We want a robot vacuum with mop pads for our web shop. The buyers live in flats with hard floors, a few thin rugs and pets. We sell only online, so every return eats the margin on several good sales. It has to survive parcel drops from 80 cm, and people must be able to clear hair and swap worn brushes, cloths and filters without tools. Plan for 100,000 a year at a works cost of about $110.

It should go under furniture with 115 mm of room, turn on the spot in a 480 mm gap (soft bristles don't count) and weigh under 5 kg. I need an hour and a half on a charge, 0.3 m/s, a 5 kPa fan and room for 200 g of dirt. It should wipe at least 230 mm wide, reach the skirting board on at least one side, and keep the wet cloth off rugs up to 6 mm thick. It backs into our washing station, whose interface is fixed: 20 V through two sprung fingers 48 mm apart, centred on the robot's back and touching between 26 and 36 mm above the floor, and a filling nozzle 50 mm to the robot's left of centre, 42 mm up. It must pass IEC 60335-2-2, and the battery UN 38.3.

The factory does sheet metal, turning, milling, plastic moulding, wire forming, die cutting and circuit boards, with a good toolroom. Suppliers nearby cover castings, forgings, sintered parts, rubber, extrusions, cold heading, thermoforming and plating, and all the usual motors, bearings and sensors. Send me a layout with your reasons, and tell me plainly where it falls short.

The designer's answer:

## What the floor and the parcel ask

At 4.1 kg, an 80 cm drop brings 4.1 × 9.81 × 0.8 = 32 J. On the floor the worst cases are a tyre at the limit of its grip, a pad on a sticky floor and a jammed roller. A full bin and lifted mops also take load off the front caster.

Coordinates: x to the left, y rearward, z up from the floor, origin under the axle's middle.

## Who gets the 115 mm, and who gets the rim

The body is 350 mm across. Caster, battery and board lie ahead, the roller at the axle, the bin above and behind it, and mops, fan and tank at the rear.

| Choice | Kept | What loses |
|---|---|---|
| Laser scanner | ahead of the bin; top at 102 mm | over the bin, whose top is at 80 mm: 80 + 35.5 = 115.5 mm, too high |
| Reaching the skirting | right pad swings out | fixed 128.6 mm pads at both sides leave 93 mm unwiped between them; 175 mm pads on the same line reach forward to y 17.5, into the roller's opening, which ends at 31 |
| Second swinging pad | none | another motor and crank for a side nobody asked for |
| Lifting the cloth | reversing the mop's own motor | two more actuators |

The cost aim decides the last two.

## A pad that swings out and gives way

The right mop's gearbox turns 50° about a post 55 mm from the pad's axis, which moves the pad 46 mm sideways, level with the body's side. A spring pulls it out and a crank pushes it home, so a table leg can push the pad in without loading the motor. Drawn in, the spring gives 7.9 N at a 16.4 mm lever, or 0.13 N m. The spinning pad's drag, 0.10 N m, turns the arm the same way. On the return stroke the crank feels at most 11/37 of the sum, 0.07 N m.

## Lifting wet cloth by running backwards

Each spindle slides in its worm wheel and carries a cross pin. Running forward, end faces in the wheel's crown drive the pin. Running backward, a wrap spring holds the pin while ramps of 30 mm lead turn 96° under it: 30 × 96/360 = 8 mm of lift. The ramps continue 3 mm below floor level, so a spring can press the pad down; with its own weight that is 3.8 N.

## Grip, ballast and hair

Each wheel hangs on a trailing arm that is also its gearbox. The arm drops 25 mm to follow the floor. On the flat it rests on its stop; where the body hangs on a sill, its spring still presses the tyre down with 4 N or more, while a rigid wheel would lose its grip.

The full bin and the mops sit behind the axle, so five steel plates over the caster add 459 g. They should keep 4 N on it, an estimate still to be tested. If a drop stops at 100 g, they pull 450 N, 113 N on each of four screws.

The roller floats in a pivoted tray. Its guard unlatches by hand, and the roller lifts out with its end cap for clearing hair.

## What each motor must turn

| Axis | Needs | Rated torque at the axis |
|---|---|---|
| Wheel | 0.48 N m slips a tyre that carries half the robot, 20 N, at friction 0.7 | 0.008 × 58.7 × 0.8 = 0.375 N m; the peak of 0.75 N m covers the moment before it slips |
| Mop | 3.8 N × 0.6 × 45 mm = 0.10 N m | 0.008 × 45 × 0.45 = 0.16 N m |
| Roller | about 260 g at friction 1: 0.047 N m | 0.008 × 7.47 × 0.9 = 0.054 N m |
| Side brush | to be tested | 0.0015 × 21.75 × 0.8 = 0.026 N m |
| Swing crank | 0.07 N m for about a second | 0.06 N m; its peak of 0.22 N m covers the short stroke |

At the wheel motor's peak, 0.75 N m, the last gear pair carries 43 N on 4.5 mm of face at module 0.8. With a form factor of 0.3 that is 40 MPa, close to the limit of damp nylon. That isn't shown to hold even in a short jam: the driver's current limit should come down to the 0.48 N m that slips the tyre, which gives 25 MPa. The wheels, mop wheels and roller run on ball bearings; the outer end of each wheel's axle has a plain seat.

## Pieces and tools for 100,000 a year

| Pieces | Material | Process and what it asks |
|---|---|---|
| Chassis, top shell, bottom cover | PC-ABS V0 | moulded; vents and grille reach the seam, so the mould halves form them |
| Bumper, guard, wheels, tank | ABS | moulded with draft; tank welded |
| Bin, turret cap, sensor windows | PC | moulded |
| Wheel arms, gearbox cases | PA6-GF30 | moulded; mop cases split through the worm's axis |
| Plastic gears | acetal against PA6 | moulded; mop wheels then hobbed |
| Tyres, bellows, brush arms | TPE, TPU | moulded; tyres over the wheels |
| Roller blades; floor lip | EPDM | pressed; extruded |
| Motor pinions, worms | brass | turned and cut |
| Mop spindles | stainless 430 | cold headed |
| Contacts; ballast | brass; galvanised steel | stamped |
| Seals, cloths | foam, microfibre | die cut |

V0 plastic encloses board and battery from above and below for the safety standard, except at the openings for the turret and the keys, where the scanner's ABS base and the silicone keypad lie over the board and have to be checked with it. PC-ABS also takes the parcel drop better than plain ABS.

Bought: scanner, fan, pump, motors, bearings, sensors, filter and a protected eight-cell pack, to be ordered with its UN 38.3 report. Roller and both mops share one motor type, for cost.

## Leads and water

The modules plug in at the main board's edge. Two forks on each wheel housing keep most rear leads off the moving tray, and the swinging arm's leads leave above its pivot. A pump feeds one nozzle over each mop disc through 3.5 mm hose. A standpipe vents the tank and drains any surplus under the robot.

## Building it and opening it again

Gearboxes, roller and tank are built first. They go into the chassis from above, then bumper and ballast. The underside is closed next, so every lead is plugged in while the board lies open. The top shell follows, then brush, mop discs, bin and lid.

Side brush, guard, roller, mop discs, cloths, bin and filter come off by hand. The battery needs the side brush off and five screws out.

## Check against the brief

The measure for the dirt waits for your answer.

| Target | Verdict |
|---|---|
| 115 mm high | met: 102 mm |
| Turn in 480 mm | met: 375 mm with pads in, 434 mm with the right one out |
| Under 5 kg | met: 4.1 kg dry, estimated |
| 1.5 h | met if the estimated 50 W proves right, to be tested: 14.4 V × 6.7 Ah = 96 Wh lasts 1.9 h when new and still 1.5 h at 80% of capacity. That is with the fan throttled, which alone takes 55 W at full speed. Cells of 2.6 Ah would give 75 Wh and leave no reserve for ageing; the 3.35 Ah cells are of the same size, but cost more and charge longer |
| 0.3 m/s | met: 0.37 m/s at the motor's rated speed |
| 5 kPa fan | met by its rating; suction at the floor is lower |
| 200 g of dirt | missed for fluff, which fills the bin, about 200 ml, long before that weight; at a guessed 0.05 g/ml, 200 g of it takes 4 litres, over half the body, so no larger bin would do. Sand at 1.5 g/ml would take 133 ml and, lying level, reach the inlet flap, whose seat would have to stand higher, to be tested. Is sand your measure? For fluff the target itself would have to change |
| Wipe 230 mm | met: 258 mm, less a 0.4 mm line between the pads |
| Skirting, one side | not shown: on the right the pad comes only 0.3 mm past the body's side, which moulding tolerances and play can use up, and the robot has to run right along the wall; the arm must swing further |
| 6 mm rugs | met: 8 mm of lift |
| Station interface | met: contacts 49 mm apart and 10 mm wide, so fingers at 48 mm land on them; flat from z 25 to 37; port at x 50, z 42; the charger planned for the main board takes the 20 V |
| Care without tools | met for brushes, cloths and filter; open for the caster: hair on its axle has to be picked out in place, until its pressed stem gives way to one that pulls out by hand |
| Parcel drops, IEC 60335-2-2, UN 38.3 | to be tested, the drops in a packing that isn't designed yet and has to keep them to the 100 g assumed above; plain ABS under the battery would feed a cell fire, so the cover there is moulded in the chassis's PC-ABS V0, a dearer plastic |
| $110 | not costed, which must be done before tools are ordered; served by brushed motors, moulded gears, lifting by reversal and one swinging pad |

Trade-offs, and two points that stay open, the bellows and the arm's tail:

- The 22 mm caster roller takes only low sills.
- The tank holds only about 60 ml, so long mopping relies on the station.
- With the right pad out, 47 mm between the pads stays dry until the next lane.
- The bellows under the bin is squeezed solid near the top of the roller's float; it needs more height or the tray less float, and then a life test.
- A jam in the last 5° of the right mop's way home could break the arm's tail; the tail must be thicker or the swing motor's current limit lower, and that is to be tested.

design.py (build123d, millimetres) builds the pieces and their assembly, and ends with product, the parts list, where each made piece names the folder of its shop programs. Its other words: bodies: what moves as one, the first standing still; joins: how the copies of a body hold; joints: a tree, each at 0 in the pose drawn; stops: copies that meet at the end of a range; couples: gears, screws, belts and cables; followers: pushed along until they touch; rolls: how it runs on the floor; springs: their two ends; cables: drawn only; order: each copy with the way it comes from, and how far; show: about six seconds of the product at work; along: threaded on before the wire is fixed; bends: pressed aside as the other moves; limbs: a latch, tab or flap that bends as part of its piece; yearly: how many are made in a year; spec: the ratings, loads, sizes and flows of such a product; drives: what moves each axis; tools: tool points with their payload. Part 1 of 5:

FILE: design.py
"""Round robot vacuum with a floating roller, a side brush and two spinning, lifting mops, of which the right one swings out.

It stands on its wheels and drives toward -y, so its left side is +x. Of a pair of copies, the first is the left one.
"""
import math
from functools import cache

from build123d import *


# ---- Moulding and screws
DRAFT = 0.6
WALL, SKIN, FLOOR, DECK, RIB = 2.2, 2.0, 2.5, 3.0, 1.4
PILOT, CLEAR, BOSS = 2.3, 3.2, 6.4  # for 2.9 thread-forming screws
SMALL_PILOT, SMALL_CLEAR, SMALL_BOSS = 1.75, 2.4, 5.0  # for 2.2 thread-forming screws
PRESS, PIN_PRESS = 0.05, 0.02  # a steel part is so much larger than its moulded seat; a thin pin in glass-filled nylon less
HUB_PRESS, RUN, BOND = 0.08, 0.15, 0.04  # an acetal hub on a D shaft; the play of a moulded bore on its pin; the gap of a bonded seat
SHAFT_D, SHAFT_FLAT = 2.3, 0.85  # the can motors' D shaft, and its flat from the axis
GATE_ROOM = 0.6  # left free over a gate's vestige
PEG_BARB, PEG_FLAT, SHUT_OFF = (3.2, 1.8, 1.3), 1.6, 3  # reach, width and height of the barb on a spring's peg; the flat under it, and its lean

# ---- Body
BODY_R, COVER_R = 175, 166.5
NOSE_R, NOSE_Y = 166, 5.5  # the wall behind the bumper, set back for its stroke
SHOULDER_Y, BUMPER_END_Y = 16, 9
BELLY_Z, FLOOR_Z, MOP_DECK_Z, SEAM_Z, TOP_Z = 10, 14.5, 20, 38, 81.5  # heights
FLOOR_TOP, MOP_DECK_TOP, CEILING_Z = FLOOR_Z + FLOOR, MOP_DECK_Z + FLOOR, TOP_Z - DECK
SILL_Z, RAMP_R, RAMP_Y = 13.7, 159, 8.5  # the belly ramps up to this height at the nose, and the bumper feels whatever is higher
COVER_SCREWS = [(54, -111), (-54, -111), (158, 35), (-158, 35), (0, 50)]
COVER_SCREW_Z, COVER_POST_Z = 12.6, 23.5
LABEL = (-49, -82, 49, -44)
DRAINS, OVERFLOW, OVERFLOW_D = [((-91, 39.5), 5), ((-126, 104), 7)], (20, 163), 2
DECK_SEAMS, DECK_CROSS_SEAM_Y, CATCH_RELIEF = [(148, 64), (156, 64), (173, 138)], 73, (-96, 30, -77.5, 37)  # a seam's radius, and how far to the left it runs
SHELL_SCREWS = [(127, -82), (-127, -82), (152, 51), (-152, 51), (-48, 153)]
SHELL_POST_Z = 31
FLOOR_RIBS = [((x, -59), (x, -36)) for x in (-35, -12, 12, 35)] + [((x, -101), (x, -109.5)) for x in (-42, 42)] + [((76, y), (112, y)) for y in (-82, -100)]
DECK_RIBS = [115, 128, 147, 157]  # directions from the middle
CEILING_RIBS = [((-117, -109), (117, -109)), ((-60, -145), (-60, 161)), ((60, -145), (60, -8.5)), ((-171, 25), (-26.5, 25)), ((-139, 101), (-60, 101)), ((81.5, 25), (171, 25))]
LID_R, LID_MAGNETS = 165, [(105, -95), (-105, -95), (0, 156)]
VENT_X, VENT_PITCH, VENTS, VENT_TOP = -31, 4.6, 7, 68

# ---- Bumper; bearings are degrees from straight ahead, toward the left
STRIP_Z, BUMPER_Z, BUMPER_BOSS_Z, STRIP_R, STRIP_Y, STROKE = 15, 18.5, 27, 166.5, 2, 3
STRIP_SCREW_R, STRIP_BEARINGS = 170.5, [8, -8, 32, -32, 60, -60, 88, -88]
GUIDE, GUIDE_Z, GUIDE_D = (72, -133), 23, 5.6  # post of a guide arm and its lever
END_TAB = (162.5, -8.5, 170, -3.5)  # each end of the bumper slides between a sill of the chassis and a tongue of the shell
LEVER_Z, LEVER_H, LEVER_NOSE, LEVER_SPRING, BUMPER_SPRING_L = 29.7, 5, (33, -165), (48, -139.5), 15.5
BUMPER_SWITCH, FRONT_WINDOW_Y = (33, -132, 25), -171.8

# ---- Sensors, battery, boards
CLIFF_R, CLIFF_BEARINGS, CLIFF_L, CLIFF_W = 159, [15, -15, 67.5, -67.5], 22, 7
CARPET, CARPET_D, CARPET_LEAD = (-44.5, -138), 16, (-42.5, -135)
CLIFF_PLUG = (6.4, 3.6)  # the hole that lets a cliff sensor's plug through
WALL_SENSOR_BEARINGS, WALL_SENSOR_Z = [0, -80, 180], 34  # front, right side and rear
WINDOW_FLANGE = 1.2
SWITCH_EAR = 8  # from an optical switch's beam to its screw
CONTACT_BEARINGS, CONTACT_W, CONTACT_T = [172, 188], 10, 0.4
CONTACT_GAP, CONTACT_LEGS = 2.5, (13, 8)  # a contact straddles the rear wall, and its outer leg meets the station's spring
BATTERY, BATTERY_Y, BATTERY_Z = (135, 38, 38), -79.5, 13  # eight 18650 cells of 18.5 x 65.2 with their straps and sleeve
BATTERY_PLAY, BATTERY_PAD, BATTERY_ROOF = 0.4, (-30, -5, 30, 5), BATTERY_Z + BATTERY[2] + 1.4  # a pad of 2 mm foam holds it down
BATTERY_SOCKET, BATTERY_SOCKET_Z, PLUG_ROOM, PLUG_HOLE = (8.5, 11.8), (22, 31), (60, -92, 82, -72), (13, 15)  # a JST VH socket on the pack's left end, and room for its plug
BATTERY_NICHE = (-8, -105, 8, -99)  # here the bay runs out to the caster's dome, so that one wall parts them
BOARD, BOARD_Z, BOARD_T = (-66, -136, 66, -46.5), 56.6, 1.6
BOARD_SCREWS = [(61, -119), (-61, -119), (50, -51), (-50, -51)]
PLUGS = {  # the main board's sockets: edge, place along it, series, pins
    "speaker": ("left", -130, "Pico", 2), "left cliff": ("left", -110.5, "Pico", 3), "battery": ("left", -99.5, "VH", 3), "pump": ("left", -88.5, "PH", 2),
    "left wheel": ("left", -72, "PH", 8), "left mop": ("left", -55, "PH", 5),
    "right cliff": ("right", -130, "Pico", 3), "brush": ("right", -110, "PH", 2), "side sensor": ("right", -102.5, "Pico", 3), "right wheel": ("right", -88.5, "PH", 8),
    "swing": ("right", -70.5, "PH", 6), "right mop": ("right", -55.5, "PH", 5),
    "left front cliff": ("front", 50, "Pico", 3), "left bumper": ("front", 41, "Pico", 3), "keys": ("front", 30.5, "Pico", 4), "front sensor": ("front", 22, "Pico", 3),
    "right bumper": ("front", -34, "Pico", 3), "carpet": ("front", -42, "Pico", 3), "right front cliff": ("front", -50, "Pico", 3),
    "dock sensor": ("rear", -20, "Pico", 4), "contacts": ("rear", -12, "PH", 2), "fan": ("rear", -0.5, "PH", 6), "scanner": ("rear", 12, "Pico", 5), "roller": ("rear", 21.2, "XH", 2),
    "turret": ("rear", 28.6, "Pico", 2), "bin and tank": ("rear", 35.6, "Pico", 4),
}
PITCH, PLUG_DEPTH = {"Pico": 1.25, "PH": 2, "XH": 2.5, "VH": 3.96}, {"XH": 6, "VH": 10}  # the large series take their plugs so far in
KEYS_Y, KEY_X, KEY_D, KEY_BOARD_Z, KEY_SCREW_X, KEY_SWITCH_H = -125, 9, 12, 71.4, 23, 2.5  # the switches are C&K PTS810
KEY_BOARD, KEY_PLUG_X = (-27, -11, 27, 11), 12
SCANNER, SCANNER_EAR_R, SCANNER_EARS, SCANNER_Z = (0, -58), 43, [15, 165, 270], 66.5
SCANNER_MOTOR, TURRET_R, TURRET_CROWN_R, TURRET_WINDOW, TURRET_TOP = (-36, 28), 37, 34.4, (86, 96), 102
TURRET_STROKE, PILLAR_W, TURRET_SPRING, TURRET_SWITCH = 1.2, 5, (-24, -26.5, 72.5), (21, -18.9, 69)  # a blow slides the turret back, 0.8 into its switch
SPEAKER_ANGLE, SPEAKER_R, SPEAKER_D, GRILLE_H = 44, 169.5, 28, 10  # it stands behind a grille in the seam

# ---- Drive wheels; an arm is drawn from its pivot, x rearward, y up and z outward
TRACK, TYRE_R, TYRE_W, TREAD_BLOCKS, RIM_R = 235, 34.5, 23, 18, 29.5
WHEEL_OPENING = [(105, -44.5, 4), (146.5, -44.5, 6), (146.5, -2, 30), (143, 22), (133, 22), (133, 39.5), (105, 39.5, 4)]
WELL = [(104.6, -73), (139.5, -73), (146, -62), (146, 37.5), (104.6, 37.5)]
WELL_SCREWS = [(118, -78.3), (151.3, -38), (151.3, 18), (108, 42.8)]
PIVOT_Y, PIVOT_Z, ARM_L, DROP = -56, SEAM_Z, 56, 27.5
ARM_X, ARM_SPLIT, ARM_W, ARM_WALL, COLLAR_D = 130, 7.2, 14.5, 1.6, 32
ARM_SCREWS = [(8.5, 19), (71.5, 13.2), (70.5, -21)]
WHEEL_STAGES = [(0.5, 12, 48), (0.6, 13, 52), (0.8, 12, 44)]  # module, pinion, wheel
SHIFT, PINION_THIN, WHEEL_THIN = 0.35, 0.07, 0.18  # in modules; the thinned teeth bear 0.15 of error in a moulded centre distance
FIRST_GEAR_ANGLE, PINION_L, AXLE_AF, AXLE_L = 12, 5.5, 8, 13
INNER_GEARS, OUTER_GEARS = (2.5, 7), (7.4, 11.6)  # the two planes of gears in an arm
FIRST_GEAR_END, THRUST_D = OUTER_GEARS[1] + 0.2, 4  # a gear's gated face runs against a small boss, which leaves room for the gate's vestige
AXLE_END = GATE_ROOM - AXLE_L  # the hexagon stops short of the wheel's web, so the screw clamps the hub on the bearing's inner ring
HORN, HORN_W, HORN_PEG_END, ROOF_Z, WHEEL_SPRING_X, ANCHOR_Y = 31, 8, 12.7, 58.5, 139.5, 4
FORK_X, FORK_Y, FORK_SLOT = 111, (34, -46), (6.4, 9)  # two forks on each housing hold the leads clear of the floating tray
LOOM, LOOM_PITCH = [(FORK_Y[0], 65), (15, 72.5), (0, 74.3), (-18, 72), (FORK_Y[1], 65)], 1.5  # y and z of the lowest leads
DROP_SWITCH, SWITCH_HOLE, SWITCH_H, BUTTON_TRAVEL = (129.4, -33.75), (3.25, -1.5), 5.8, 1  # the horn presses it 0.7 as the wheel hangs

# ---- Caster
CASTER, CASTER_POCKET, CASTER_TRAIL, CASTER_R, CASTER_W = (0, -129), 47, 10, 11, 22
CASTER_FORK_TOP, CASTER_ROOF_Z, CASTER_TOP_Z, CASTER_STEM_L = 24.8, 31, 42, 18
WEIGHT = [(55, 25), (55, -2), (25, -2), (25, -23)]  # one side of a ballast plate, about the caster
WEIGHT_T, WEIGHT_PLATES, WEIGHT_BORE, WEIGHT_HOLES = 3, 5, 10.5, [(16, 0), (42, 17)]  # they keep 4 N on the caster with mops lifted and tank and bin full

# ---- Main roller
ROLLER_Y, ROLLER_Z, ROLLER_R, SLEEVE_R, ROLLER_X, ROLLER_L, TWIST, BLADES = -1.5, 18.5, 18.4, 11.2, -79, 147, 90, 4
ROLLER_OPENING, GUARD, GUARD_Z = (-101, -30, 101, 31), (-97.6, -29.3, 86.8, 29.8), 4.5
MOUTH, TOOTH_X, TOOTH_PITCH, TOOTH_W, TOOTH_L = (-83, -23.3, 70, 14.5), -52, 32.5, 8, 7
GRIPS, HOOKS_X, HOOK_W = [(-51, 20), (78.5, 20)], [-60, 55], 7
CATCH_CHANNEL, CATCH_WINDOW, KNOB_L, GUIDE_NUBS_Y = (GUARD[0] - 1, 18.5, -77.5, 28), (-89, 19.3, -78.5, 27.2), 5, (-10.5, 11)
CATCH_Z, CATCH_BOLT, CATCH_TIP_X, CATCH_POST_X, CATCH_TAIL_X = 8.4, (22, 10.8, 26.5, 13.8), -100, -69, -62.5  # the bolt's y and z
ROW_FOOT, ROW_NECK, ROW_TOP, ROW_L = (11.15, -2, 12.15, 2), 2.3, 13.3, ROLLER_L - 2  # a bristle row's foot lies in a T-slot
TRAY_PIVOT, TRAY_ARM_X, TRAY_ARM_W, CAP_SCREW = (-44, 19.5), 75.5, 9, (67, -51.5)
SAG, FLOAT = -3, 7  # the tray's degrees of float; between them the roller lies on the floor by its own weight
PLATE_X, GEAR_COVER_X, GEAR_COVER_END = 84.5, 87, 100.4
TRAY_TOP, HOOD_R, CORE_END, SEAT_X = FLOOR_TOP + FLOOR, ROLLER_R + 1.9, 79.5, -90
ROLLER_MOTOR, ROLLER_STAGE, IDLER_PINION_END = (-27, 51), (0.6, 13, 34), -5.6
BELT_PITCH, BELT_TEETH, BELT_W, BELT_X, PULLEYS, BELT_SPAN = 2, 58, 4, 93.2, (14, 40), 29.84
GEAR_COVER_SCREWS = [(-27, 23), (25, 23), (-13, 57)]
CHIMNEY, CHIMNEY_Z, INLET_GASKET = (-12, 1, 38, 19), 44, (7.8, 4.7)  # the gasket's edges stand so far round the chimney
CHIMNEY_BEAD = (CHIMNEY[0] + 5, CHIMNEY[1] - 0.3, CHIMNEY[2] - 5, CHIMNEY[3] + 0.3)
FOLDS, FOLD_REACH, FOLD_T, CUFF_Z = 5, (0.3, 5), 0.65, CHIMNEY_Z - 2.6  # the bellows' webs, how far they stand round the chimney, and their thickness

# ---- Side brush
BRUSH, BRUSH_BOSS, BRUSH_HUB_D, BRUSH_Z = (-107, -100.5), (-98.5, -96), 26.5, 4.4
BRUSH_APEX, BRUSH_ARMS, TUFT_L = (-2, -9), [(192.5, 35), (133.5, 43.5)], 54  # an arm's direction and length
TUFT_D, TUFT_ROOT, TUFT_Z, TUFT_DIP, TUFT_BEND = 2.1, 6, 4, 5, 2  # a tuft is set to dip 5 degrees, and the floor bends it back by 2
ARM_Z, ARM_PEGS = (2.2, 6.2), (5, 14.7)  # a peg of the hub anchors each soft arm, so far from their apex
POST_D, POST_AF, POST_Z, BARB_Z, BARB_HOLE = 5.8, 4.4, (5, 12.5), 7.6, 2.5  # the split post on which the hub clicks
BRUSH_STAGES, BRUSH_GEAR_ANGLE, BRUSH_MOTOR_ANGLE, BRUSH_GEAR_Z = [(0.5, 12, 54), (0.5, 12, 58)], 27, -78, (24.4, 28.4)
BRUSH_SCREWS, BRUSH_BUSH_Z, BRUSH_FLOOR, BRUSH_LID_Z = [(-102, -121), (-106, -79.5), (-75, -81)], 13, FLOOR_TOP + SKIN, 31

# ---- Mops; a gearbox is drawn about its spindle, with the motor pointing forward
MOP_X, MOP_Y, PAD_D, PAD_T, MOP_CAP_D, DISC_D, RECESS_R = 64.5, 105, 128.6, 5, 32, 122, 68.5
WORM_MODULE, WORM_TEETH, WORM_D, WORM_Z, WORM_MOTOR_Y = 0.6, 45, 8, 41.5, -16.5
WORM_X, WORM_LEAD = (WORM_MODULE * WORM_TEETH + WORM_D) / 2, math.pi * WORM_MODULE
WORM_START, WORM_THREAD, WORM_END, WORM_BORE_L, WORM_HUB_D, WORM_JOURNAL = 3, (11, 22), 26.5, 10.5, 6.4, 3 - BOND  # from the motor's face
WORM_BEARING, WORM_SHOULDER_D = WORM_END - 3, 4  # a ball bearing on its tip takes its thrust both ways
WORM_BORE, WORM_SCREW = SHAFT_D + 0.02, 7  # a set screw bears on the shaft's flat
SEAL_Z, SEAL_D, SEAL_W = 17.5, 16, 3
MOP_SPRING_TOP, SPINDLE_TOP, SOCKET_D, SOCKET_DEPTH = 42, 58, 12, 10
LIFT_LEAD, LIFT_TURN, LIFT_SLACK, LIFT_PIN_Z = 30, 96, 36, 53.5  # 8 up; the ramps run on 3 below the floor's level, so that the spring presses the pad
LIFT_PIN_D, LIFT_PIN_L, CROWN_R, CROWN_TOP = 2.5, 24, (7, 10), 62.8
DRUM_D, DRUM_Z, WRAP_WIRE, WRAP_TURNS, WRAP_PITCH, TANG_R = 16, (64.3, 68.6), 0.6, 5, 0.62, 11.4  # the one-way brake
SOCKET_Z, SOCKET_TOP, STEM_AF = 9, 24, 7
MOP_BEARING_Z, MOP_NOSE_Z, MOP_NOSE_R, MOP_TOP = (33, 45), 16.5, 10.5, 70.8
MOP_SCREWS, MOP_LUGS, FIXED_MOP_ANGLE = [(-18.5, -7), (27, -8), (-2, -42), (29, -60)], [(-14, 16.5), (-6, -30), (38.5, -22)], 50
SWING_L, SWING, TAIL_ANGLE, CRANK_R, VANE_R, VANE_ANGLE, SPRING_ARM, SPRING_ARM_ANGLE = 55, 50, 132, 11, 33, 121, 18, 245
SWING_POST_Z, BRACKET_POST, BRACKET_Z, SWING_ANCHOR, SWING_SWITCH_Z = 41.7, (-140, 72), 50, (-44, 38.5), 28
SWING_SPRING_Z, SWING_PEG_END, CRANK_ROLLER_Z, CRANK_WEB = 36, 32.5, 38, (43.3, 46.3)  # the N20's shaft, 10 long, ends 0.5 above the tail
GUSSET_REACH, GUSSET_TOP = 12, SWING_SPRING_Z - 3.5  # a gusset braces the swing spring's post up to just under the coils
LOW_RIB_WAY, LOW_RIB_H = 22, 2  # the ceiling's ribs are lower where the lift sensor and its lead swing under them
WATER_R, NOZZLES, NOZZLE_WAYS = 34, [(33, 92), (-88, 130)], [-20, 20]
DRIP_HOLE_R = WATER_R + 3  # a disc's holes lie at the outer wall of its ring, where the spinning drives the water
PAD_HOLE, HOOK_TAPE, VENT_SLOT = MOP_CAP_D - 0.4, (DISC_D - 2, 2 * WATER_R + 10), (24, 30)

# ---- Air and water
BIN, BIN_FLOOR_Z, BIN_SHELF_Z, BIN_STEP_Y, BIN_TOP, BIN_WALL = (-25, -7, 80, 77), 26.5, 58.4, 28, 80, 1.8
BAY_SHELF_Z, FLANGE_T, BAY_RIBS = 56.3, 0.8, (-19, 65)  # the bellows' flange lies on the bay's shelf
FILTER, FILTER_FRONT, FILTER_BACK, DUCT_Y = (-17, 47, 72, 77), 58.7, 76.7, 79.4  # the filter's x and z; its back is flush with the bin's, and both squeeze the gasket by 30%
FILTER_RAIL, PLEAT = (72.9, 74.7), 1.2  # the y of the rails by which it slides into the bin; half the pitch of its pleats, which hold 300 cm2
BIN_HINGE, BIN_OPEN, BIN_LUGS, BIN_KNUCKLES, KNUCKLE_D = (BIN[0] - 3.5, FILTER[3]), 271.2, [(4, 10), (60, 66)], [(10.2, 18), (52, 59.8)], 6  # open, the lid lies against the bin's side
BIN_LUG_HOLE = 2.1  # the hinge's pins are bonded, since polycarbonate cracks round a pressed one
BIN_LATCH_Y, BIN_LATCH_W, BIN_LATCH_Z, BIN_LID_Z, BIN_SEAL_W = 51, 15, 64, BIN_TOP - SKIN, 3  # latched, the lid squeezes its seal by a third
RISER_Z, FLAP = BIN_SHELF_Z + 3, (CHIMNEY[0] - 0.5, CHIMNEY[1] - 5, CHIMNEY[2] + 0.5, CHIMNEY[3] + 0.5)
DUCT_FUNNEL, DUCT_FLANGE, BIN_SENSOR_X, LEVEL_SENSOR_X = (46, 112), 2.3, 30, 54  # the duct narrows from this x to this y
FILTER_MAGNET = (BIN_SENSOR_X, FILTER_BACK - 3.6)  # without bin and filter in place the fan does not start
FAN, FAN_R, FAN_EAR_R, FAN_EARS, FAN_Z, FAN_TOP, FAN_INLET, DUCT_SCREW_X = (0, 119), 30, 35.5, [335, 80, 225], 35, 57, 28, 33.5
TANK, TANK_R, TANK_Z, TANK_SEAM, TANK_TOP = [(14, 175), (14, 150.5), (34, 132.5), (94, 132.5), (94, 175)], 168.5, 23, 32, 72
TANK_SCREWS, REFILL, REFILL_Y, TANK_OUTLET, DIP_STEM = [(42, 127.5), (101, 131)], (50, 42), 163, (82, 139), 8
OVERFLOW_L = 48  # the standpipe ends 2 under the tank's roof; it vents the tank, and lets what is too much out under the robot
EXHAUST, EXHAUST_Y = (VENT_X - 1, 39, VENT_X + (VENTS - 1) * VENT_PITCH + 1, FAN_TOP), 163  # the exhaust's x and z
BAY_GAP, BAY_MOUTH_Y = 0.7, BIN[3] + 1.4
PUMP, PUMP_EAR, PUMP_Z = (133, 58), 14, 28


def polar(r, angle, centre=(0, 0)):
    return centre[0] + r * math.cos(math.radians(angle)), centre[1] + r * math.sin(math.radians(angle))


def heading(p, q):
    return math.degrees(math.atan2(q[1] - p[1], q[0] - p[0]))


def apex(p, a, q, b):
    """The point a from p and b from q, to the left of the way from p to q."""
    d = math.dist(p, q)
    return polar(a, heading(p, q) + math.degrees(math.acos((a * a + d * d - b * b) / (2 * a * d))), p)


def swung(p, angle, centre):
    """A point of a piece that is turned by angle and set down at centre."""
    return polar(math.hypot(*p), heading((0, 0), p) + angle, centre)


def spot(place, x=0, y=0):
    return tuple((place * Pos(x, y)).position)[:2]


def spacing(stage):
    return stage[0] * (stage[1] + stage[2]) / 2


def pair(p):
    return [p, (-p[0], *p[1:])]


# ---- Places that follow from the sizes
AXLE = (ARM_L, TYRE_R - PIVOT_Z)
FIRST_GEAR = polar(spacing(WHEEL_STAGES[0]), FIRST_GEAR_ANGLE)
SECOND_GEAR = apex(FIRST_GEAR, spacing(WHEEL_STAGES[1]), AXLE, spacing(WHEEL_STAGES[2]))
ROLLER = (ROLLER_Y, ROLLER_Z)
LATCHES = [(GUARD[1], -1, (TRAY_TOP + 0.1, TRAY_TOP + 0.1)), (GUARD[3], 1, (TRAY_TOP - 0.05, TRAY_TOP + 0.9))]  # wall, way out, and the heights of a barb's underside
IDLER = apex(ROLLER_MOTOR, BELT_SPAN, ROLLER, spacing(ROLLER_STAGE))
BRUSH_GEAR = polar(spacing(BRUSH_STAGES[1]), BRUSH_GEAR_ANGLE, BRUSH)
BRUSH_MOTOR = polar(spacing(BRUSH_STAGES[0]), BRUSH_MOTOR_ANGLE, BRUSH_GEAR)
GUIDE_TOP = LEVER_Z + LEVER_H / 2 + 0.2
BATTERY_LEAD = ((BATTERY[0] + BATTERY_SOCKET[0]) / 2, (PLUG_ROOM[1] + PLUG_ROOM[3]) / 2)
CATCH_Y, CATCH_TRAVEL, CATCH_SPRING_Z = (CATCH_WINDOW[1] + CATCH_WINDOW[3]) / 2, CATCH_WINDOW[2] - CATCH_WINDOW[0] - KNOB_L, CATCH_Z + 2.6
WEIGHT_SCREWS, WEIGHT_Z = [(x, CASTER[1] + y) for hole in WEIGHT_HOLES for x, y in pair(hole)], CASTER_ROOF_Z + FLOOR
MOPS = pair((MOP_X, MOP_Y))
ARM_PIVOT = polar(SWING_L, 270 - SWING / 2)
SWING_PIVOT = swung(ARM_PIVOT, 0, MOPS[1])
CRANK = polar(CRANK_R / math.sin(math.radians(SWING / 2)), TAIL_ANGLE + SWING / 2, SWING_PIVOT)
CRANK_PIN = polar(CRANK_R, TAIL_ANGLE - 90, CRANK)
STRIP_SCREWS = [polar(STRIP_SCREW_R, b - 90) for b in STRIP_BEARINGS]
CLIFFS = [Rot(0, 0, b) * Pos(0, -CLIFF_R) for b in CLIFF_BEARINGS]
CLIFF_LEADS = [p * Pos(u, v) for p, (u, v) in zip(CLIFFS, [(-6.5, 2.5), (6.5, 2.5), (8.6, -0.6), (-8.6, -0.6)])]
WALL_SENSORS = [Pos(0, 0 if b == 180 else NOSE_Y, WALL_SENSOR_Z) * Rot(0, 0, b) * Pos(0, 1.4 - (BODY_R - 1 if b == 180 else NOSE_R)) for b in WALL_SENSOR_BEARINGS]
SPEAKER = Plane((*polar(SPEAKER_R, SPEAKER_ANGLE), SEAM_Z), x_dir=(0, 0, 1), z_dir=(*polar(-1, SPEAKER_ANGLE), 0))
CONTACTS = [Rot(0, 0, b) * Pos(0, 1.2 - BODY_R, SEAM_Z) for b in CONTACT_BEARINGS]
OPTICAL_SWITCHES = [Pos(*p) for p in pair(BUMPER_SWITCH)] + [Pos(*polar(VANE_R, a, SWING_PIVOT), SWING_SWITCH_Z) * Rot(0, 0, a + turn) for a, turn in ((VANE_ANGLE, 180), (VANE_ANGLE + SWING, 0))]
DROP_PEG, DROP_SCREW = [(DROP_SWITCH[0] + u, DROP_SWITCH[1] - v) for u, v in pair(SWITCH_HOLE)]
TURRET_PEG, TURRET_SCREW = [(TURRET_SWITCH[0] + u, TURRET_SWITCH[1] - v) for u, v in pair(SWITCH_HOLE)]
SCANNER_SCREWS = [polar(SCANNER_EAR_R, a, SCANNER) for a in SCANNER_EARS]
FAN_SCREWS = [polar(FAN_EAR_R, a, FAN) for a in FAN_EARS]
PUMP_SCREWS = [(PUMP[0] + s * PUMP_EAR, PUMP[1] + s * PUMP_EAR / 2) for s in (1, -1)]
FIXED_MOP_SCREWS = [swung(p, FIXED_MOP_ANGLE, MOPS[0]) for p in MOP_LUGS]
WHEEL_MOTOR_SCREWS = [polar(8, FIRST_GEAR_ANGLE + s * 90) for s in (1, -1)]
ROLLER_MOTOR_SCREWS = [polar(8, heading(ROLLER_MOTOR, IDLER) + s * 90, ROLLER_MOTOR) for s in (1, -1)]
BRUSH_MOTOR_SCREWS = [polar(8.5, BRUSH_MOTOR_ANGLE + s * 90, BRUSH_MOTOR) for s in (1, -1)]
TUFTS = [Pos(*polar(length, way, BRUSH_APEX), TUFT_Z) * Rot(0, 0, way) * Rot(0, TUFT_DIP, 0) for way, length in BRUSH_ARMS]
SPRING_PEG = polar(SPRING_ARM, SPRING_ARM_ANGLE, ARM_PIVOT)
HORN_BARB, SWING_BARB = (Pos(0, HORN) * Rot(0, 0, 180), HORN_PEG_END, 0), (Pos(*SPRING_PEG) * Rot(0, 0, SPRING_ARM_ANGLE - 90), SWING_PEG_END, WORM_Z)
HOUSING_PEG, HOUSING_PEG_END = (WHEEL_SPRING_X, ANCHOR_Y), PIVOT_Z + HORN + 3.5
HOUSING_BARB = (Pos(*HOUSING_PEG) * Rot(0, 0, 90), HOUSING_PEG_END, ROOF_Z)
SWING_MOTOR_SCREWS = [polar(4.5, TAIL_ANGLE + SWING / 2 + a, CRANK) for a in (0, 180)]
DUCT_Z = (FILTER[1] - 4, FAN_TOP + 2, CEILING_Z - 0.5)  # the mouth's sill, the channel's underside, the top
DUCT_SCREWS, FAN_GASKET_D = pair((DUCT_SCREW_X, FAN[1])), FAN_INLET + 12
BIN_GASKET = [(FILTER[0] - 4, DUCT_Z[0], FILTER[2] + 4, DUCT_Z[2]), (FILTER[0] + 2.5, FILTER[1] + 2.5, FILTER[2] - 2.5, FILTER[3] - 2.5)]
SPRINGS = {  # wire, outside, active coils, free length, fitted length; an extension spring is drawn between its seats, and its hooks reach 8 further, round them
    "wheel": (0.7, 6.3, 35, 35, ANCHOR_Y - PIVOT_Y - 4.1),  # 7 N at the tyre, which carries 8.3 N or more, and 4 N when it has dropped
    "swing": (0.6, 5.6, 34, 30, round(math.dist(swung(SPRING_PEG, 0, MOPS[1]), SWING_ANCHOR) - 4.1, 1)),  # 7.9 N drawn in, 3.4 N swung out
    "mop": (0.5, 7.5, 11, 37, MOP_SPRING_TOP - SOCKET_TOP),  # 3.2 N, and with its own weight 3.8 N on the pad
    "bumper": (0.4, 5, 9, 22, BUMPER_SPRING_L - 0.04),  # 1.9 N, which is 1.2 N at the lever's nose; the turret and the guard's catch take the same spring
}
PUMP_PORTS = [polar(6, a) for a in (90, 210, 330)]  # the inlet and an outlet for each mop


# ======== Sketches
def circles(d, *centres):
    with BuildSketch() as s:
        with Locations(*(centres or [(0, 0)])):
            Circle(d / 2)
    return s.sketch


def outline(corners, r=0):
    """A polygon; a corner is (x, y), rounded by r, or (x, y, its own radius)."""
    if sum(p[0] * q[1] - q[0] * p[1] for p, q in zip(corners, corners[1:] + corners[:1])) < 0:
        corners = corners[::-1]
    with BuildSketch() as s:
        Polygon(*[c[:2] for c in corners], align=None)
        for c in corners:
            if radius := c[2] if len(c) > 2 else r:
                fillet(s.vertices().sort_by_distance((*c[:2], 0))[0], radius)
    return s.sketch


def rect(x0, y0, x1, y1, r=0, more=0):
    x0, y0, x1, y1 = min(x0, x1) - more, min(y0, y1) - more, max(x0, x1) + more, max(y0, y1) + more
    return outline([(x0, y0), (x1, y0), (x1, y1), (x0, y1)], r)


def link(p, d, q, e=None):
    """Two circles, d and e across, with the tangents between them."""
    r, s, way = d / 2, (e or d) / 2, heading(p, q)
    side = math.degrees(math.acos((r - s) / math.dist(p, q)))
    with BuildSketch() as k:
        with BuildLine():
            ThreePointArc(polar(r, way + side, p), polar(r, way + 180, p), polar(r, way - side, p))
            Line(polar(r, way - side, p), polar(s, way - side, q))
            ThreePointArc(polar(s, way - side, q), polar(s, way, q), polar(s, way + side, q))
            Line(polar(s, way + side, q), polar(r, way + side, p))
        make_face()
    return k.sketch


def oblong(length, width):
    return link(((width - length) / 2, 0), width, ((length - width) / 2, 0))


def hexagon(af):
    with BuildSketch() as s:
        RegularPolygon(af / 2, 6, major_radius=False)
    return s.sketch


def grown(shape, by):
    with BuildSketch() as s:
        add(shape)
        offset(amount=by, kind=Kind.INTERSECTION)
    return s.sketch


def merged(*shapes):
    with BuildSketch() as s:
        for shape in shapes:
            add(shape)
    return s.sketch


def common(shape, other):
    with BuildSketch() as s:
        add(shape)
        add(other, mode=Mode.INTERSECT)
    return s.sketch


def both_sides(corners, r=0):
    return merged(*[outline([(s * c[0], *c[1:]) for c in corners], r) for s in (1, -1)])


def d_section(more=0.0):
    """A can motor's shaft, so much larger across, with its flat toward +y."""
    return circles(SHAFT_D + more) - rect(-2, SHAFT_FLAT + more / 2, 2, 2)


def teeth(module, count, shift=0.0, thin=PINION_THIN):
    """An involute gear of 20 degrees, with a tooth on +x."""
    pitch, pressure = module * count / 2, math.radians(20)
    base, root, tip = pitch * math.cos(pressure), pitch + module * (shift - 1.25), pitch + module * (shift + 1)
    involute = lambda a: math.tan(a) - a
    half = lambda r: math.degrees((math.pi / 2 + 2 * shift * math.tan(pressure) - thin) / count + involute(pressure) - involute(math.acos(min(base / r, 1))))
    low, step, edges = max(base, root), 360 / count, []
    for k in range(count):
        at = lambda r, side: polar(r, k * step + side * half(r))
        for side in (-1, 1):
            edges.append(Edge.make_three_point_arc(at(low, side), at((low + tip) / 2, side), at(tip, side)))
            if root < low:
                edges.append(Edge.make_line(at(root, side), at(low, side)))
        edges.append(Edge.make_three_point_arc(at(tip, -1), at(tip, 0), at(tip, 1)))
        edges.append(Edge.make_three_point_arc(at(root, 1), polar(root, (k + 0.5) * step), polar(root, (k + 1) * step - half(root))))
    face = Face(Wire(edges))
    return face if face.normal_at().Z > 0 else -face


def pulley_outline(count):
    """A pulley for a round-toothed belt of 2 mm pitch, with a groove on +x."""
    r = count * BELT_PITCH / (2 * math.pi) - 0.27
    with BuildSketch() as s:
        Circle(r)
        with PolarLocations(r, count):
            Polygon((0.3, -0.85), (0.3, 0.85), (-0.5, 0.52), (-0.8, 0.22), (-0.8, -0.22), (-0.5, -0.52), align=None, mode=Mode.SUBTRACT)
    return s.sketch


# ======== Features
def drafted(shape, z0, z1, lean=DRAFT, on=Plane.XY):
    """The sketch extruded from z0 to z1 over a plane; it narrows by lean on its way."""
    way, solids = on.z_dir * (1 if z1 > z0 else -1), []
    for face in shape.faces():
        with BuildPart() as p:
            extrude(on.offset(z0).location * face, abs(z1 - z0), dir=way, clean=False)
            if lean:
                draft([f for f in p.faces() if abs(f.normal_at().dot(way)) < 0.5], Plane(on.offset(z0).origin, z_dir=way), lean)
        solids += p.solids()
    return solids


def pad(shape, z0, z1, lean=DRAFT, on=Plane.XY):
    add(drafted(shape, z0, z1, lean, on))


def pocket(shape, z0, z1, lean=DRAFT, on=Plane.XY):
    add(drafted(shape, z0, z1, lean, on), mode=Mode.SUBTRACT)


def trim(shape, z0, z1, lean=0, on=Plane.XY):
    add(drafted(shape, z0, z1, lean, on), mode=Mode.INTERSECT)


def bore(d, z0, z1, *centres, on=Plane.XY):
    cut(holes(d, z0, z1, *centres, on=on))


def posts(centres, z0, z1, small=False):
    """Screw bosses from z0 to z1, each with its pilot hole and a lead-in."""
    r, pilot = (SMALL_BOSS / 2, SMALL_PILOT / 2) if small else (BOSS / 2, PILOT / 2)
    lead, lean = z1 - math.copysign(0.4, z1 - z0), abs(z1 - z0) * math.tan(math.radians(DRAFT))
    post = revolved([(pilot - lean, z0), (r + lean, z0), (r, z1), (pilot + 0.3, z1), (pilot, lead)])
    return [Pos(*c) * post for c in centres]


def holes(d, z0, z1, *centres, on=Plane.XY):
    return drafted(circles(d, *centres), z0, z1, 0, on)


def cut(*features):
    add([solid for feature in features for solid in feature], mode=Mode.SUBTRACT)


def grow(*features):
    add([solid for feature in features for solid in feature])


def barb_window(place, tip, back):
    """The way of the steel that forms the underside of a peg's barb, through the lever or roof that carries the peg."""
    reach, width, height = PEG_BARB
    return drafted(place * rect(PEG_FLAT, -width / 2 - 0.1, reach + 0.8, width / 2 + 0.1), tip + math.copysign(height, back - tip), back, -SHUT_OFF)


def peg_barb(place, tip, back):
    """It keeps a spring's hook on its peg."""
    reach, width, height = PEG_BARB
    pad(place * rect(0, -width / 2, reach, width / 2), tip + math.copysign(height, back - tip), tip)
    cut(barb_window(place, tip, back))


def revolved(profile, centre=(0, 0), arc=360):
    """A profile of (r, z) corners, turned about an upright axis."""
    with BuildPart() as p:
        revolve(Plane.XZ.location * outline(profile), Axis.Z, arc)
    return Pos(*centre) * p.part


def mirrored(part, about):
    with BuildPart() as p:
        add(part.mirror(about))
    return p.part


ACROSS = Plane.YZ  # a sketch's x is y, its y is z, and it is extruded along x
LENGTHWISE = Plane.XZ  # a sketch's x is x, its y is z, and it is extruded forward


# ======== Body
def body_plan(inset=0.0):
    """The full circle behind the bumper's ends and the smaller one ahead of them."""
    step = SHOULDER_Y + inset
    return merged(common(circles(2 * (NOSE_R - inset), (0, NOSE_Y)), rect(-200, -200, 200, step)), common(circles(2 * (BODY_R - inset)), rect(-200, step, 200, 200)))


def mop_recess(more=0.0):
    """Round the left pad it is closed by a wall; on the right it runs out to the rim."""
    r, cusp, left, right = RECESS_R + more, 9 - more, *MOPS
    tip = (0, MOP_Y - math.sqrt((RECESS_R + 9) ** 2 - MOP_X**2))
    meet, out, bend = heading(left, tip), polar(r, -26, left), (-105, MOP_Y + 40)
    with BuildSketch() as s:
        with BuildLine():
            ThreePointArc(out, polar(r, -90, left), polar(r, meet, left))
            ThreePointArc(polar(r, meet, left), (0, tip[1] + cusp), polar(r, 180 - meet, right))
            ThreePointArc(polar(r, 180 - meet, right), polar(r, -60, right), polar(r, -90, right))
            Line(polar(r, -90, right), polar(r + 40, -90, bend))
            ThreePointArc(polar(r + 40, -90, bend), polar(r + 40, -110, bend), polar(r + 40, -135, bend))
            Polyline(polar(r + 40, -135, bend), (-190, 200), polar(130, 64, out), out)
        make_face()
    return s.sketch


def at_cliffs(shape):
    return merged(*[place * shape for place in CLIFFS])


def battery_bay(more=0.0):
    return rect(-BATTERY[0] / 2, BATTERY_Y - BATTERY[1] / 2, BATTERY[0] / 2, BATTERY_Y + BATTERY[1] / 2, 1.5 + more, 1 + more) + rect(*PLUG_ROOM, 1.5 + more, more)


def battery_ribs():
    """They locate the pack, with play."""
    x, y = BATTERY[0] / 2 + BATTERY_PLAY, BATTERY[1] / 2 + BATTERY_PLAY
    sides = [rect(u - 1, BATTERY_Y + s * y, u + 1, BATTERY_Y + s * (y + 3)) for u in (-40, 40) for s in (1, -1)]
    return merged(*sides, *[mirrored_rects(x, BATTERY_Y + v - 1, x + 3, BATTERY_Y + v + 1) for v in (-15.5, 15.5)])


@cache
def make_battery_pad():
    with BuildPart() as foam:
        pad(rect(*BATTERY_PAD, 1), 0, 2, 0)
    return foam.part


def tray_ledges():
    """The room into which the roller's tray sags; it hangs on the ledges that this leaves when the robot is lifted."""
    ledge = [(v, FLOOR_TOP + (v - TRAY_PIVOT[0]) * math.tan(math.radians(SAG))) for v in (-33.4, 33.4)]
    return drafted(outline([*ledge, (33.55, FLOOR_TOP), (-33.4, FLOOR_TOP)]), ROLLER_OPENING[0], PLATE_X + 0.4, 0, ACROSS)


def deck_seams():
    arcs = [common(circles(2 * r + 0.8) - circles(2 * r - 0.8), rect(-MOP_X, MOP_Y, reach, BODY_R)) for r, reach in DECK_SEAMS]
    return merged(*arcs, rect(-15, DECK_CROSS_SEAM_Y - 0.4, 15, DECK_CROSS_SEAM_Y + 0.4))


def swing_slot(width):
    with BuildSketch() as s:
        with BuildLine() as path:
            CenterArc(SWING_PIVOT, SWING_L, 90 - SWING / 2, SWING)
        SlotArc(path.edges()[0], width)
    return s.sketch


def grille():
    return merged(*[Rot(0, 0, SPEAKER_ANGLE) * rect(SPEAKER_R + 1, k * VENT_PITCH - 1, BODY_R + 2, k * VENT_PITCH + 1) for k in range(-2, 3)])


def tub_room():
    with BuildPart() as room:
        pad(body_plan(WALL + 0.1), SEAM_Z, FLOOR_TOP)
        pocket(mop_recess(FLOOR), FLOOR_Z, MOP_DECK_TOP)
    return room.part


def mirrored_rects(x0, y0, x1, y1):
    return both_sides([(x0, y0), (x1, y0), (x1, y1), (x0, y1)])


def end_notches(less=0.0):
    x0, y0, x1, y1 = END_TAB
    return mirrored_rects(x0 - 1, y0 - 0.6 + less, x1, y1 + STROKE + 0.6 - less)


def ribs(*lines):
    return merged(*[Pos(*p) * Rot(0, 0, heading(p, q)) * rect(0, -RIB / 2, math.dist(p, q), RIB / 2) for p, q in lines])


def anchor_gusset():
    """It stands on the side toward which the swing spring pulls its post."""
    x, y = SWING_ANCHOR
    rib = drafted(ribs((SWING_ANCHOR, (x - GUSSET_REACH - 1, y))), GUSSET_TOP, MOP_DECK_TOP, -DRAFT)
    slope = outline([(x, MOP_DECK_TOP), (x, GUSSET_TOP), (x - 3, GUSSET_TOP), (x - GUSSET_REACH, MOP_DECK_TOP)])
    return (Compound(rib) & Compound(drafted(slope, RIB - y, -RIB - y, 0, LENGTHWISE))).solids()

@cache
def make_chassis():
    roof, cliff_roof, carpet_roof = BATTERY_ROOF, MOP_DECK_Z - 1.5, 23
    well, saddle, (pivot_y, pivot_z) = both_sides(WELL), TRAY_ARM_X - TRAY_ARM_W / 2 - 0.3, TRAY_PIVOT
    x, y = LEVER_SPRING[0], LEVER_SPRING[1] + BUMPER_SPRING_L
    switches = [spot(p, 0, SWITCH_EAR) for p in OPTICAL_SWITCHES]
    dome = circles(CASTER_POCKET + 2 * WALL + 1, CASTER)
    with BuildPart() as chassis:
        # the tub, parted at the mop deck
        pad(body_plan(), MOP_DECK_Z, SEAM_Z)
        pad(body_plan(), MOP_DECK_Z, FLOOR_Z)
        cut([tub_room()])
        # the rear sensor lies flush, in a part of the wall that is set back
        pad(rect(-12.5, BODY_R - 3.5, 12.5, BODY_R - 1.5), SEAM_Z, MOP_DECK_TOP, -DRAFT)
        pocket(rect(-10.9, BODY_R - 1.1, 10.9, BODY_R + 1), SEAM_Z, WALL_SENSOR_Z - 4)
        # notches in its wall: guide arms, end tabs, levers, wheel wells, side brush drive, wall sensors, contacts, grille
        cut(drafted(mirrored_rects(GUIDE[0] - 8, -170, GUIDE[0] + 8, -130), SEAM_Z, GUIDE_Z - 1),
            drafted(end_notches(), SEAM_Z, GUIDE_Z - 0.2),
            drafted(mirrored_rects(25, -170, 39, -145), SEAM_Z, LEVER_Z - 4),
            drafted(mirrored_rects(133, -84, 160, -50), SEAM_Z, MOP_DECK_Z),
            drafted(circles(42, BRUSH) + circles(12, BRUSH_SCREWS[0]), SEAM_Z, MOP_DECK_Z),
            drafted(merged(*[Pos(0, 0, -WALL_SENSOR_Z) * p * rect(-9.2, -4, 9.2, 4) for p in WALL_SENSORS]), SEAM_Z, WALL_SENSOR_Z - 4),
            drafted(merged(*[Pos(0, 0, -SEAM_Z) * p * rect(-CONTACT_W / 2, -3, CONTACT_W / 2, 3, more=0.1) for p in CONTACTS]), SEAM_Z, SEAM_Z - 0.6, 0),
            drafted(grille(), SEAM_Z, SEAM_Z - GRILLE_H))
        # blisters round the cliff sensors and the side brush drive
        pad(at_cliffs(oblong(CLIFF_L + 5.6, CLIFF_W + 5.6)) + circles(38.8, BRUSH), MOP_DECK_Z, FLOOR_Z, 0)
        pocket(brush_case_plan(0.3), FLOOR_TOP, MOP_DECK_Z, 0)
        # domes over the carpet sensor, the caster and the battery; wheel wells up to the arms' pivots; seats
        grow(drafted(circles(CARPET_D + 6.5, CARPET), FLOOR_TOP, carpet_roof + SKIN),
             drafted(dome, FLOOR_TOP, CASTER_ROOF_Z + FLOOR),
             drafted(rect(*BATTERY_NICHE, more=WALL), FLOOR_TOP, CASTER_ROOF_Z + FLOOR),
             drafted(circles(9.5, CASTER), CASTER_ROOF_Z + FLOOR, CASTER_TOP_Z),
             drafted(battery_bay(WALL), roof + WALL, FLOOR_TOP, -DRAFT),
             drafted(merged(*[grown(f, WALL + 0.2) - f for f in well.faces()]), FLOOR_TOP, PIVOT_Z, 0.55),
             drafted(mirrored_rects(saddle - 7, pivot_y - 4.3, saddle, pivot_y + 4.3), FLOOR_TOP, pivot_z + 2.3),
             drafted(Rot(0, 0, SPEAKER_ANGLE) * rect(SPEAKER_R - 2.4, -15, SPEAKER_R - 0.1, 15), SEAM_Z - 5, MOP_DECK_TOP, -DRAFT))
        grow(drafted(ribs(*FLOOR_RIBS), FLOOR_TOP + 6, FLOOR_TOP, -DRAFT), drafted(ribs(*[(polar(BODY_R - 15, a), polar(BODY_R - 1.5, a)) for a in DECK_RIBS]), MOP_DECK_TOP + 7, MOP_DECK_TOP, -DRAFT))
        # what is open from below
        cut(drafted(mop_recess() - both_sides([(102.2, 0), (148.4, 0), (148.4, WELL[3][1] + 2.4), (102.2, WELL[3][1] + 2.4)]), FLOOR_Z, MOP_DECK_Z),
            drafted(at_cliffs(oblong(CLIFF_L + 2.4, CLIFF_W + 2.4)), FLOOR_Z, cliff_roof),
            drafted(circles(CARPET_D + 2.4, CARPET), FLOOR_Z, carpet_roof),
            drafted(circles(CASTER_POCKET + 1, CASTER), FLOOR_Z, CASTER_ROOF_Z),
            drafted(rect(*BATTERY_NICHE) - dome, FLOOR_Z, CASTER_ROOF_Z),
            drafted(battery_bay() - battery_ribs(), roof, FLOOR_Z, -DRAFT))
        cut(drafted(mirrored_rects(WELL[0][0], -46, *WELL[3]), FLOOR_Z, FLOOR_TOP, 0),
            drafted(mirrored_rects(WELL[0][0] + 0.1, 25, WELL[3][0] - 0.1, WELL[3][1] - 0.1), FLOOR_TOP, MOP_DECK_TOP, -DRAFT),
            drafted(rect(*ROLLER_OPENING) + mirrored_rects(saddle, -50, saddle + TRAY_ARM_W + 1, -28), FLOOR_Z, FLOOR_TOP, 0))
        cut(tray_ledges())
        # posts, spring seats and screw bosses
        grow(drafted(circles(9, *pair(GUIDE)), GUIDE_Z - 0.2, FLOOR_TOP, -DRAFT),
             drafted(circles(GUIDE_D, *pair(GUIDE)), GUIDE_Z - 0.2, GUIDE_TOP),
             drafted(merged(*[Pos(*p) * spring_seat() for p in pair((x, y))]), LEVER_Z + 3.5, FLOOR_TOP, -DRAFT),
             drafted(circles(8, SWING_PIVOT), MOP_DECK_TOP, SWING_POST_Z),
             drafted(circles(4, SWING_ANCHOR), WORM_Z, MOP_DECK_TOP, -DRAFT),
             anchor_gusset(),
             drafted(circles(7.4, *BOARD_SCREWS), BOARD_Z, FLOOR_TOP, -DRAFT),
             posts([q for p in WELL_SCREWS[:3] for q in pair(p)] + WELL_SCREWS[3:], FLOOR_TOP, PIVOT_Z),
             posts(pair(WELL_SCREWS[3])[1:], MOP_DECK_TOP, PIVOT_Z),
             posts(pair(CAP_SCREW), FLOOR_TOP, pivot_z + 2.3, True),
             posts(switches[:2], FLOOR_TOP, BUMPER_SWITCH[2], True),
             posts(switches[2:], MOP_DECK_TOP, SWING_SWITCH_Z, True),
             drafted(circles(BOSS, *COVER_SCREWS), FLOOR_TOP, COVER_POST_Z),
             posts(SHELL_SCREWS[:3], FLOOR_TOP, SHELL_POST_Z),
             posts(SHELL_SCREWS[3:], MOP_DECK_TOP, SHELL_POST_Z),
             posts(BRUSH_SCREWS, FLOOR_TOP, BRUSH_LID_Z - SKIN, True),
             posts(PUMP_SCREWS, FLOOR_TOP, PUMP_Z),
             posts(FAN_SCREWS, MOP_DECK_TOP, FAN_Z - 1.5),
             posts(TANK_SCREWS, MOP_DECK_TOP, TANK_SEAM - SKIN),
             posts(FIXED_MOP_SCREWS, MOP_DECK_TOP, WORM_Z - FLOOR),
             posts([BRACKET_POST], MOP_DECK_TOP, SWING_POST_Z),
             posts(WEIGHT_SCREWS[2:], FLOOR_TOP, WEIGHT_Z),
             drafted(circles(BOSS, *WEIGHT_SCREWS[:2]), CASTER_ROOF_Z, CASTER_FORK_TOP + 1.2))
        # holes, saddles, drains and the ways for the leads
        trunnion = circles(4.6, TRAY_PIVOT) + outline([(pivot_y + u, pivot_z + v) for u, v in ((-2.3, 0), (2.3, 0), (2.35, 3), (-2.35, 3))])
        cut(drafted(circles(PILOT, *pair(GUIDE)), GUIDE_TOP, FLOOR_TOP),
            drafted(circles(PILOT, *COVER_SCREWS), FLOOR_Z, COVER_POST_Z),
            drafted(circles(PILOT, SWING_PIVOT), SWING_POST_Z, MOP_DECK_TOP),
            drafted(circles(PILOT, *WEIGHT_SCREWS[:2]), WEIGHT_Z, CASTER_FORK_TOP + 1.2),
            holes(SMALL_PILOT - 0.1, FLOOR_TOP - 1, FLOOR_TOP, *pair(CAP_SCREW)),
            holes(PILOT - 0.16, MOP_DECK_TOP - 1, MOP_DECK_TOP, *TANK_SCREWS),
            drafted(circles(4.6, *BOARD_SCREWS), FLOOR_Z, BOARD_Z - 10),
            drafted(circles(PILOT, *BOARD_SCREWS), BOARD_Z, BOARD_Z - 10),
            *[holes(COLLAR_D + RUN, s * 100, s * 106, (PIVOT_Y, PIVOT_Z), on=ACROSS) + holes(4 + RUN, s * 145, s * 149, (PIVOT_Y, PIVOT_Z), on=ACROSS) for s in (1, -1)],
            *[drafted(trunnion, s * (saddle - 5.3), s * (saddle + 1), 0, ACROSS) for s in (1, -1)],
            drafted(circles(4.3, CASTER), CASTER_TOP_Z, CASTER_ROOF_Z),
            holes(14, FLOOR_Z, FLOOR_TOP, BRUSH),
            holes(SPEAKER_D + 0.08, -0.5, 3, on=SPEAKER),
            drafted(merged(swing_slot(2 * MOP_NOSE_R + 0.2), circles(2 * MOP_NOSE_R + 0.6, MOPS[0]), circles(3, *NOZZLES), circles(OVERFLOW_D + 0.2, OVERFLOW), *[circles(d, p) for p, d in DRAINS]), MOP_DECK_Z, MOP_DECK_TOP, 0),
            drafted(deck_seams(), MOP_DECK_Z, MOP_DECK_Z + 0.3, 0),
            drafted(Pos(PLUG_ROOM[2] - 1 - PLUG_HOLE[0], BATTERY_LEAD[1] - PLUG_HOLE[1] / 2) * rect(0, 0, *PLUG_HOLE, 1.5), roof, roof + WALL, 0),
            holes(6.5, carpet_roof, carpet_roof + SKIN, CARPET_LEAD),
            drafted(merged(*[p * oblong(*CLIFF_PLUG) for p in CLIFF_LEADS]), cliff_roof, MOP_DECK_Z, 0))
    return chassis.part


def belly(raised=0.0):
    """The underside: flat, and sweeping up toward the rim."""
    slope, rim = (SILL_Z - BELLY_Z) / (COVER_R + RAMP_Y - RAMP_R), BODY_R + 2
    return revolved([(0, BELLY_Z + raised), (RAMP_R, BELLY_Z + raised, 60), (rim, BELLY_Z + slope * (rim - RAMP_R) + raised), (rim, 20), (0, 20)], (0, RAMP_Y))


def brush_boss(raised=0.0):
    return revolved([(0, 7 + raised), (24.5, 7 + raised, 12), (43, 15 + raised), (0, 15 + raised)], BRUSH_BOSS)


def cover_openings(more=0.0):
    x0, y0, x1, y1 = ROLLER_OPENING
    shapes = [*both_sides(WHEEL_OPENING).faces(), outline([(x0, y0, 3.5), (x1, y0, 3.5), (x1, y1), (x0, y1)]), rect(70, -39.5, 81, y0 + 2, 1.5), rect(-8.7, y1 - 2, 8.7, 39.5, 1.5),
              circles(CASTER_POCKET, CASTER), circles(CARPET_D, CARPET), circles(BRUSH_HUB_D + 1.5, BRUSH), *[p * oblong(CLIFF_L, CLIFF_W) for p in CLIFFS]]
    return merged(*[grown(s, more) if more else s for s in shapes])


def cover_plan(inset=0.0):
    step = SHOULDER_Y + inset
    return merged(common(circles(2 * (COVER_R - inset)), rect(-200, -200, 200, step)), common(circles(2 * (BODY_R - 0.2 - inset)), rect(-200, step, 200, 200))) - mop_recess(inset)


def cover_room():
    with BuildPart() as room:
        add(belly(FLOOR))
        add(brush_boss(FLOOR))
        trim(cover_plan(SKIN) - cover_openings(2.1) - circles(9.6, *COVER_SCREWS), FLOOR_Z, 5, 0)
        pocket(ribs(*[((x, BATTERY_Y - 15), (x, BATTERY_Y + 15)) for x in (-45, -15, 15, 45)]), BELLY_Z, BATTERY_Z, 0)  # the battery lies on these
    return room.part


@cache
def make_bottom_cover():
    x0, y0, x1, y1 = LABEL
    with BuildPart() as cover:
        add(belly())
        add(brush_boss())
        trim(cover_plan(), FLOOR_Z, 5, DRAFT)
        add(cover_room(), mode=Mode.SUBTRACT)
        pocket(cover_openings(), FLOOR_Z, 5, -DRAFT)
        pad(rect(-10, 35.7, 10, 37.2), FLOOR_Z - 2, FLOOR_Z, 0)
        # a bezel round each cliff window, and a relief behind the guard's catch
        cut(tray_ledges(), drafted(at_cliffs(oblong(CLIFF_L, CLIFF_W)), FLOOR_Z - 1, BELLY_Z - 1, -22), drafted(rect(*CATCH_RELIEF), BELLY_Z, BELLY_Z + 1, 0))
        pocket(outline([(x0, y0 + 5), (x0 + 5, y0), (x1, y0, 3), (x1, y1, 3), (x0, y1, 3)]), BELLY_Z, BELLY_Z + 0.8, 0)
        pocket(circles(6.4, *COVER_SCREWS), BELLY_Z - 1, COVER_SCREW_Z)
        bore(CLEAR, COVER_SCREW_Z, FLOOR_Z, *COVER_SCREWS)
    return cover.part


@cache
def make_cliff_window():
    with BuildPart() as window:
        pad(oblong(CLIFF_L + 2, CLIFF_W + 2), 0, WINDOW_FLANGE, 0)  # flange
        pocket(rect(CLIFF_L / 2 + 1.2 - GATE_ROOM, -CLIFF_W, CLIFF_L, CLIFF_W), 0, WINDOW_FLANGE, 0)  # a flat for the gate
        pad(oblong(CLIFF_L - 0.2, CLIFF_W - 0.2), 0, -1.6, 0)
    return window.part


def bin_shape(more, top):
    """The dust bin's outside, grown by more: a shelf over the roller and a deep part behind it."""
    x0, y0, x1, y1 = BIN
    shelf, floor = BAY_SHELF_Z + BAY_GAP - more if more > 0 else BIN_SHELF_Z - more, BIN_FLOOR_Z - more
    heel = [(y1 + 9, floor)] if more > 0 else [(y1 - 3.5 + 0.6 * more, floor), (y1 + 9 + more, BIN_FLOOR_Z + 25)]  # bevelled, to slide past the gasket
    side = [(y0 - 9, shelf), (BIN_STEP_Y - more, shelf), (BIN_STEP_Y + 1 - more, 39 - more / 2), (BIN_STEP_Y + 12 - more / 2, floor), *heel, (y1 + 9, top), (y0 - 9, top)]
    with BuildPart() as p:
        pad(rect(*BIN, 5 + more, more), TOP_Z + 1, 15)
        trim(outline(side), x0 - 9, x1 + 9, 0, ACROSS)
    return p.part


def shell_form(inset):
    """The top shell's outside, or with an inset its room."""
    lean, top = (TOP_Z - MOP_DECK_Z) * math.tan(math.radians(DRAFT)), CEILING_Z if inset else TOP_Z
    with BuildPart() as p:
        pad(body_plan(inset + 0.2), SEAM_Z, top)
        add(revolved([(0, 0), (BODY_R + 5, 0), (BODY_R + 5, 60), (BODY_R + 1 - 0.8 * inset, TOP_Z - 8 - 0.75 * inset), (BODY_R - lean - 5.5 - 0.25 * inset, top), (0, top)]), mode=Mode.INTERSECT)
    return p.part


def bay_mouth():
    return drafted(rect(FILTER[0] - 4.6, BIN[3] - 6, FILTER[2] + 4.6, BAY_MOUTH_Y), TOP_Z, BIN_FLOOR_Z - BAY_GAP)


def bay_niches(more):
    """Room for the bin's hinge and for its latch."""
    hinge_room = rect(BIN_HINGE[0] - 6, BIN_LUGS[0][0] - 1, BIN[0] + 3, BIN_LUGS[1][1] + 1, 1 + more, more)
    latch_room = rect(BIN[2] - 3, BIN_LATCH_Y - BIN_LATCH_W / 2 - 1.5, BIN[2] + 5, BIN_LATCH_Y + BIN_LATCH_W / 2 + 1.5, 1 + more, more)
    return drafted(hinge_room, TOP_Z, BIN_HINGE[1] - KNUCKLE_D / 2 - 1 - more) + drafted(latch_room, TOP_Z, BIN_LATCH_Z - 7.5 - more)


def spring_seat():
    """A fork round the end of a bumper spring that comes from -y."""
    return outline([(-4.4, -4), (-2.7, -4), (-2.7, 0), (2.7, 0), (2.7, -4), (4.4, -4), (4.4, 2), (-4.4, 2)])


def turret_hole(play):
    return link(SCANNER, 2 * TURRET_R + play, (SCANNER[0], SCANNER[1] + TURRET_STROKE))


def rear_openings():
    """The exhaust vents, the speaker's grille and the refill port, all open to the seam."""
    vents = merged(*[rect(VENT_X + k * VENT_PITCH - 1.3, 165, VENT_X + k * VENT_PITCH + 1.3, 180) for k in range(VENTS)])
    return drafted(vents, SEAM_Z, VENT_TOP) + drafted(grille(), SEAM_Z, SEAM_Z + GRILLE_H) + drafted(link((REFILL[0], SEAM_Z - 5), 11.6, REFILL, 11.2), -155, -180, 0, LENGTHWISE)
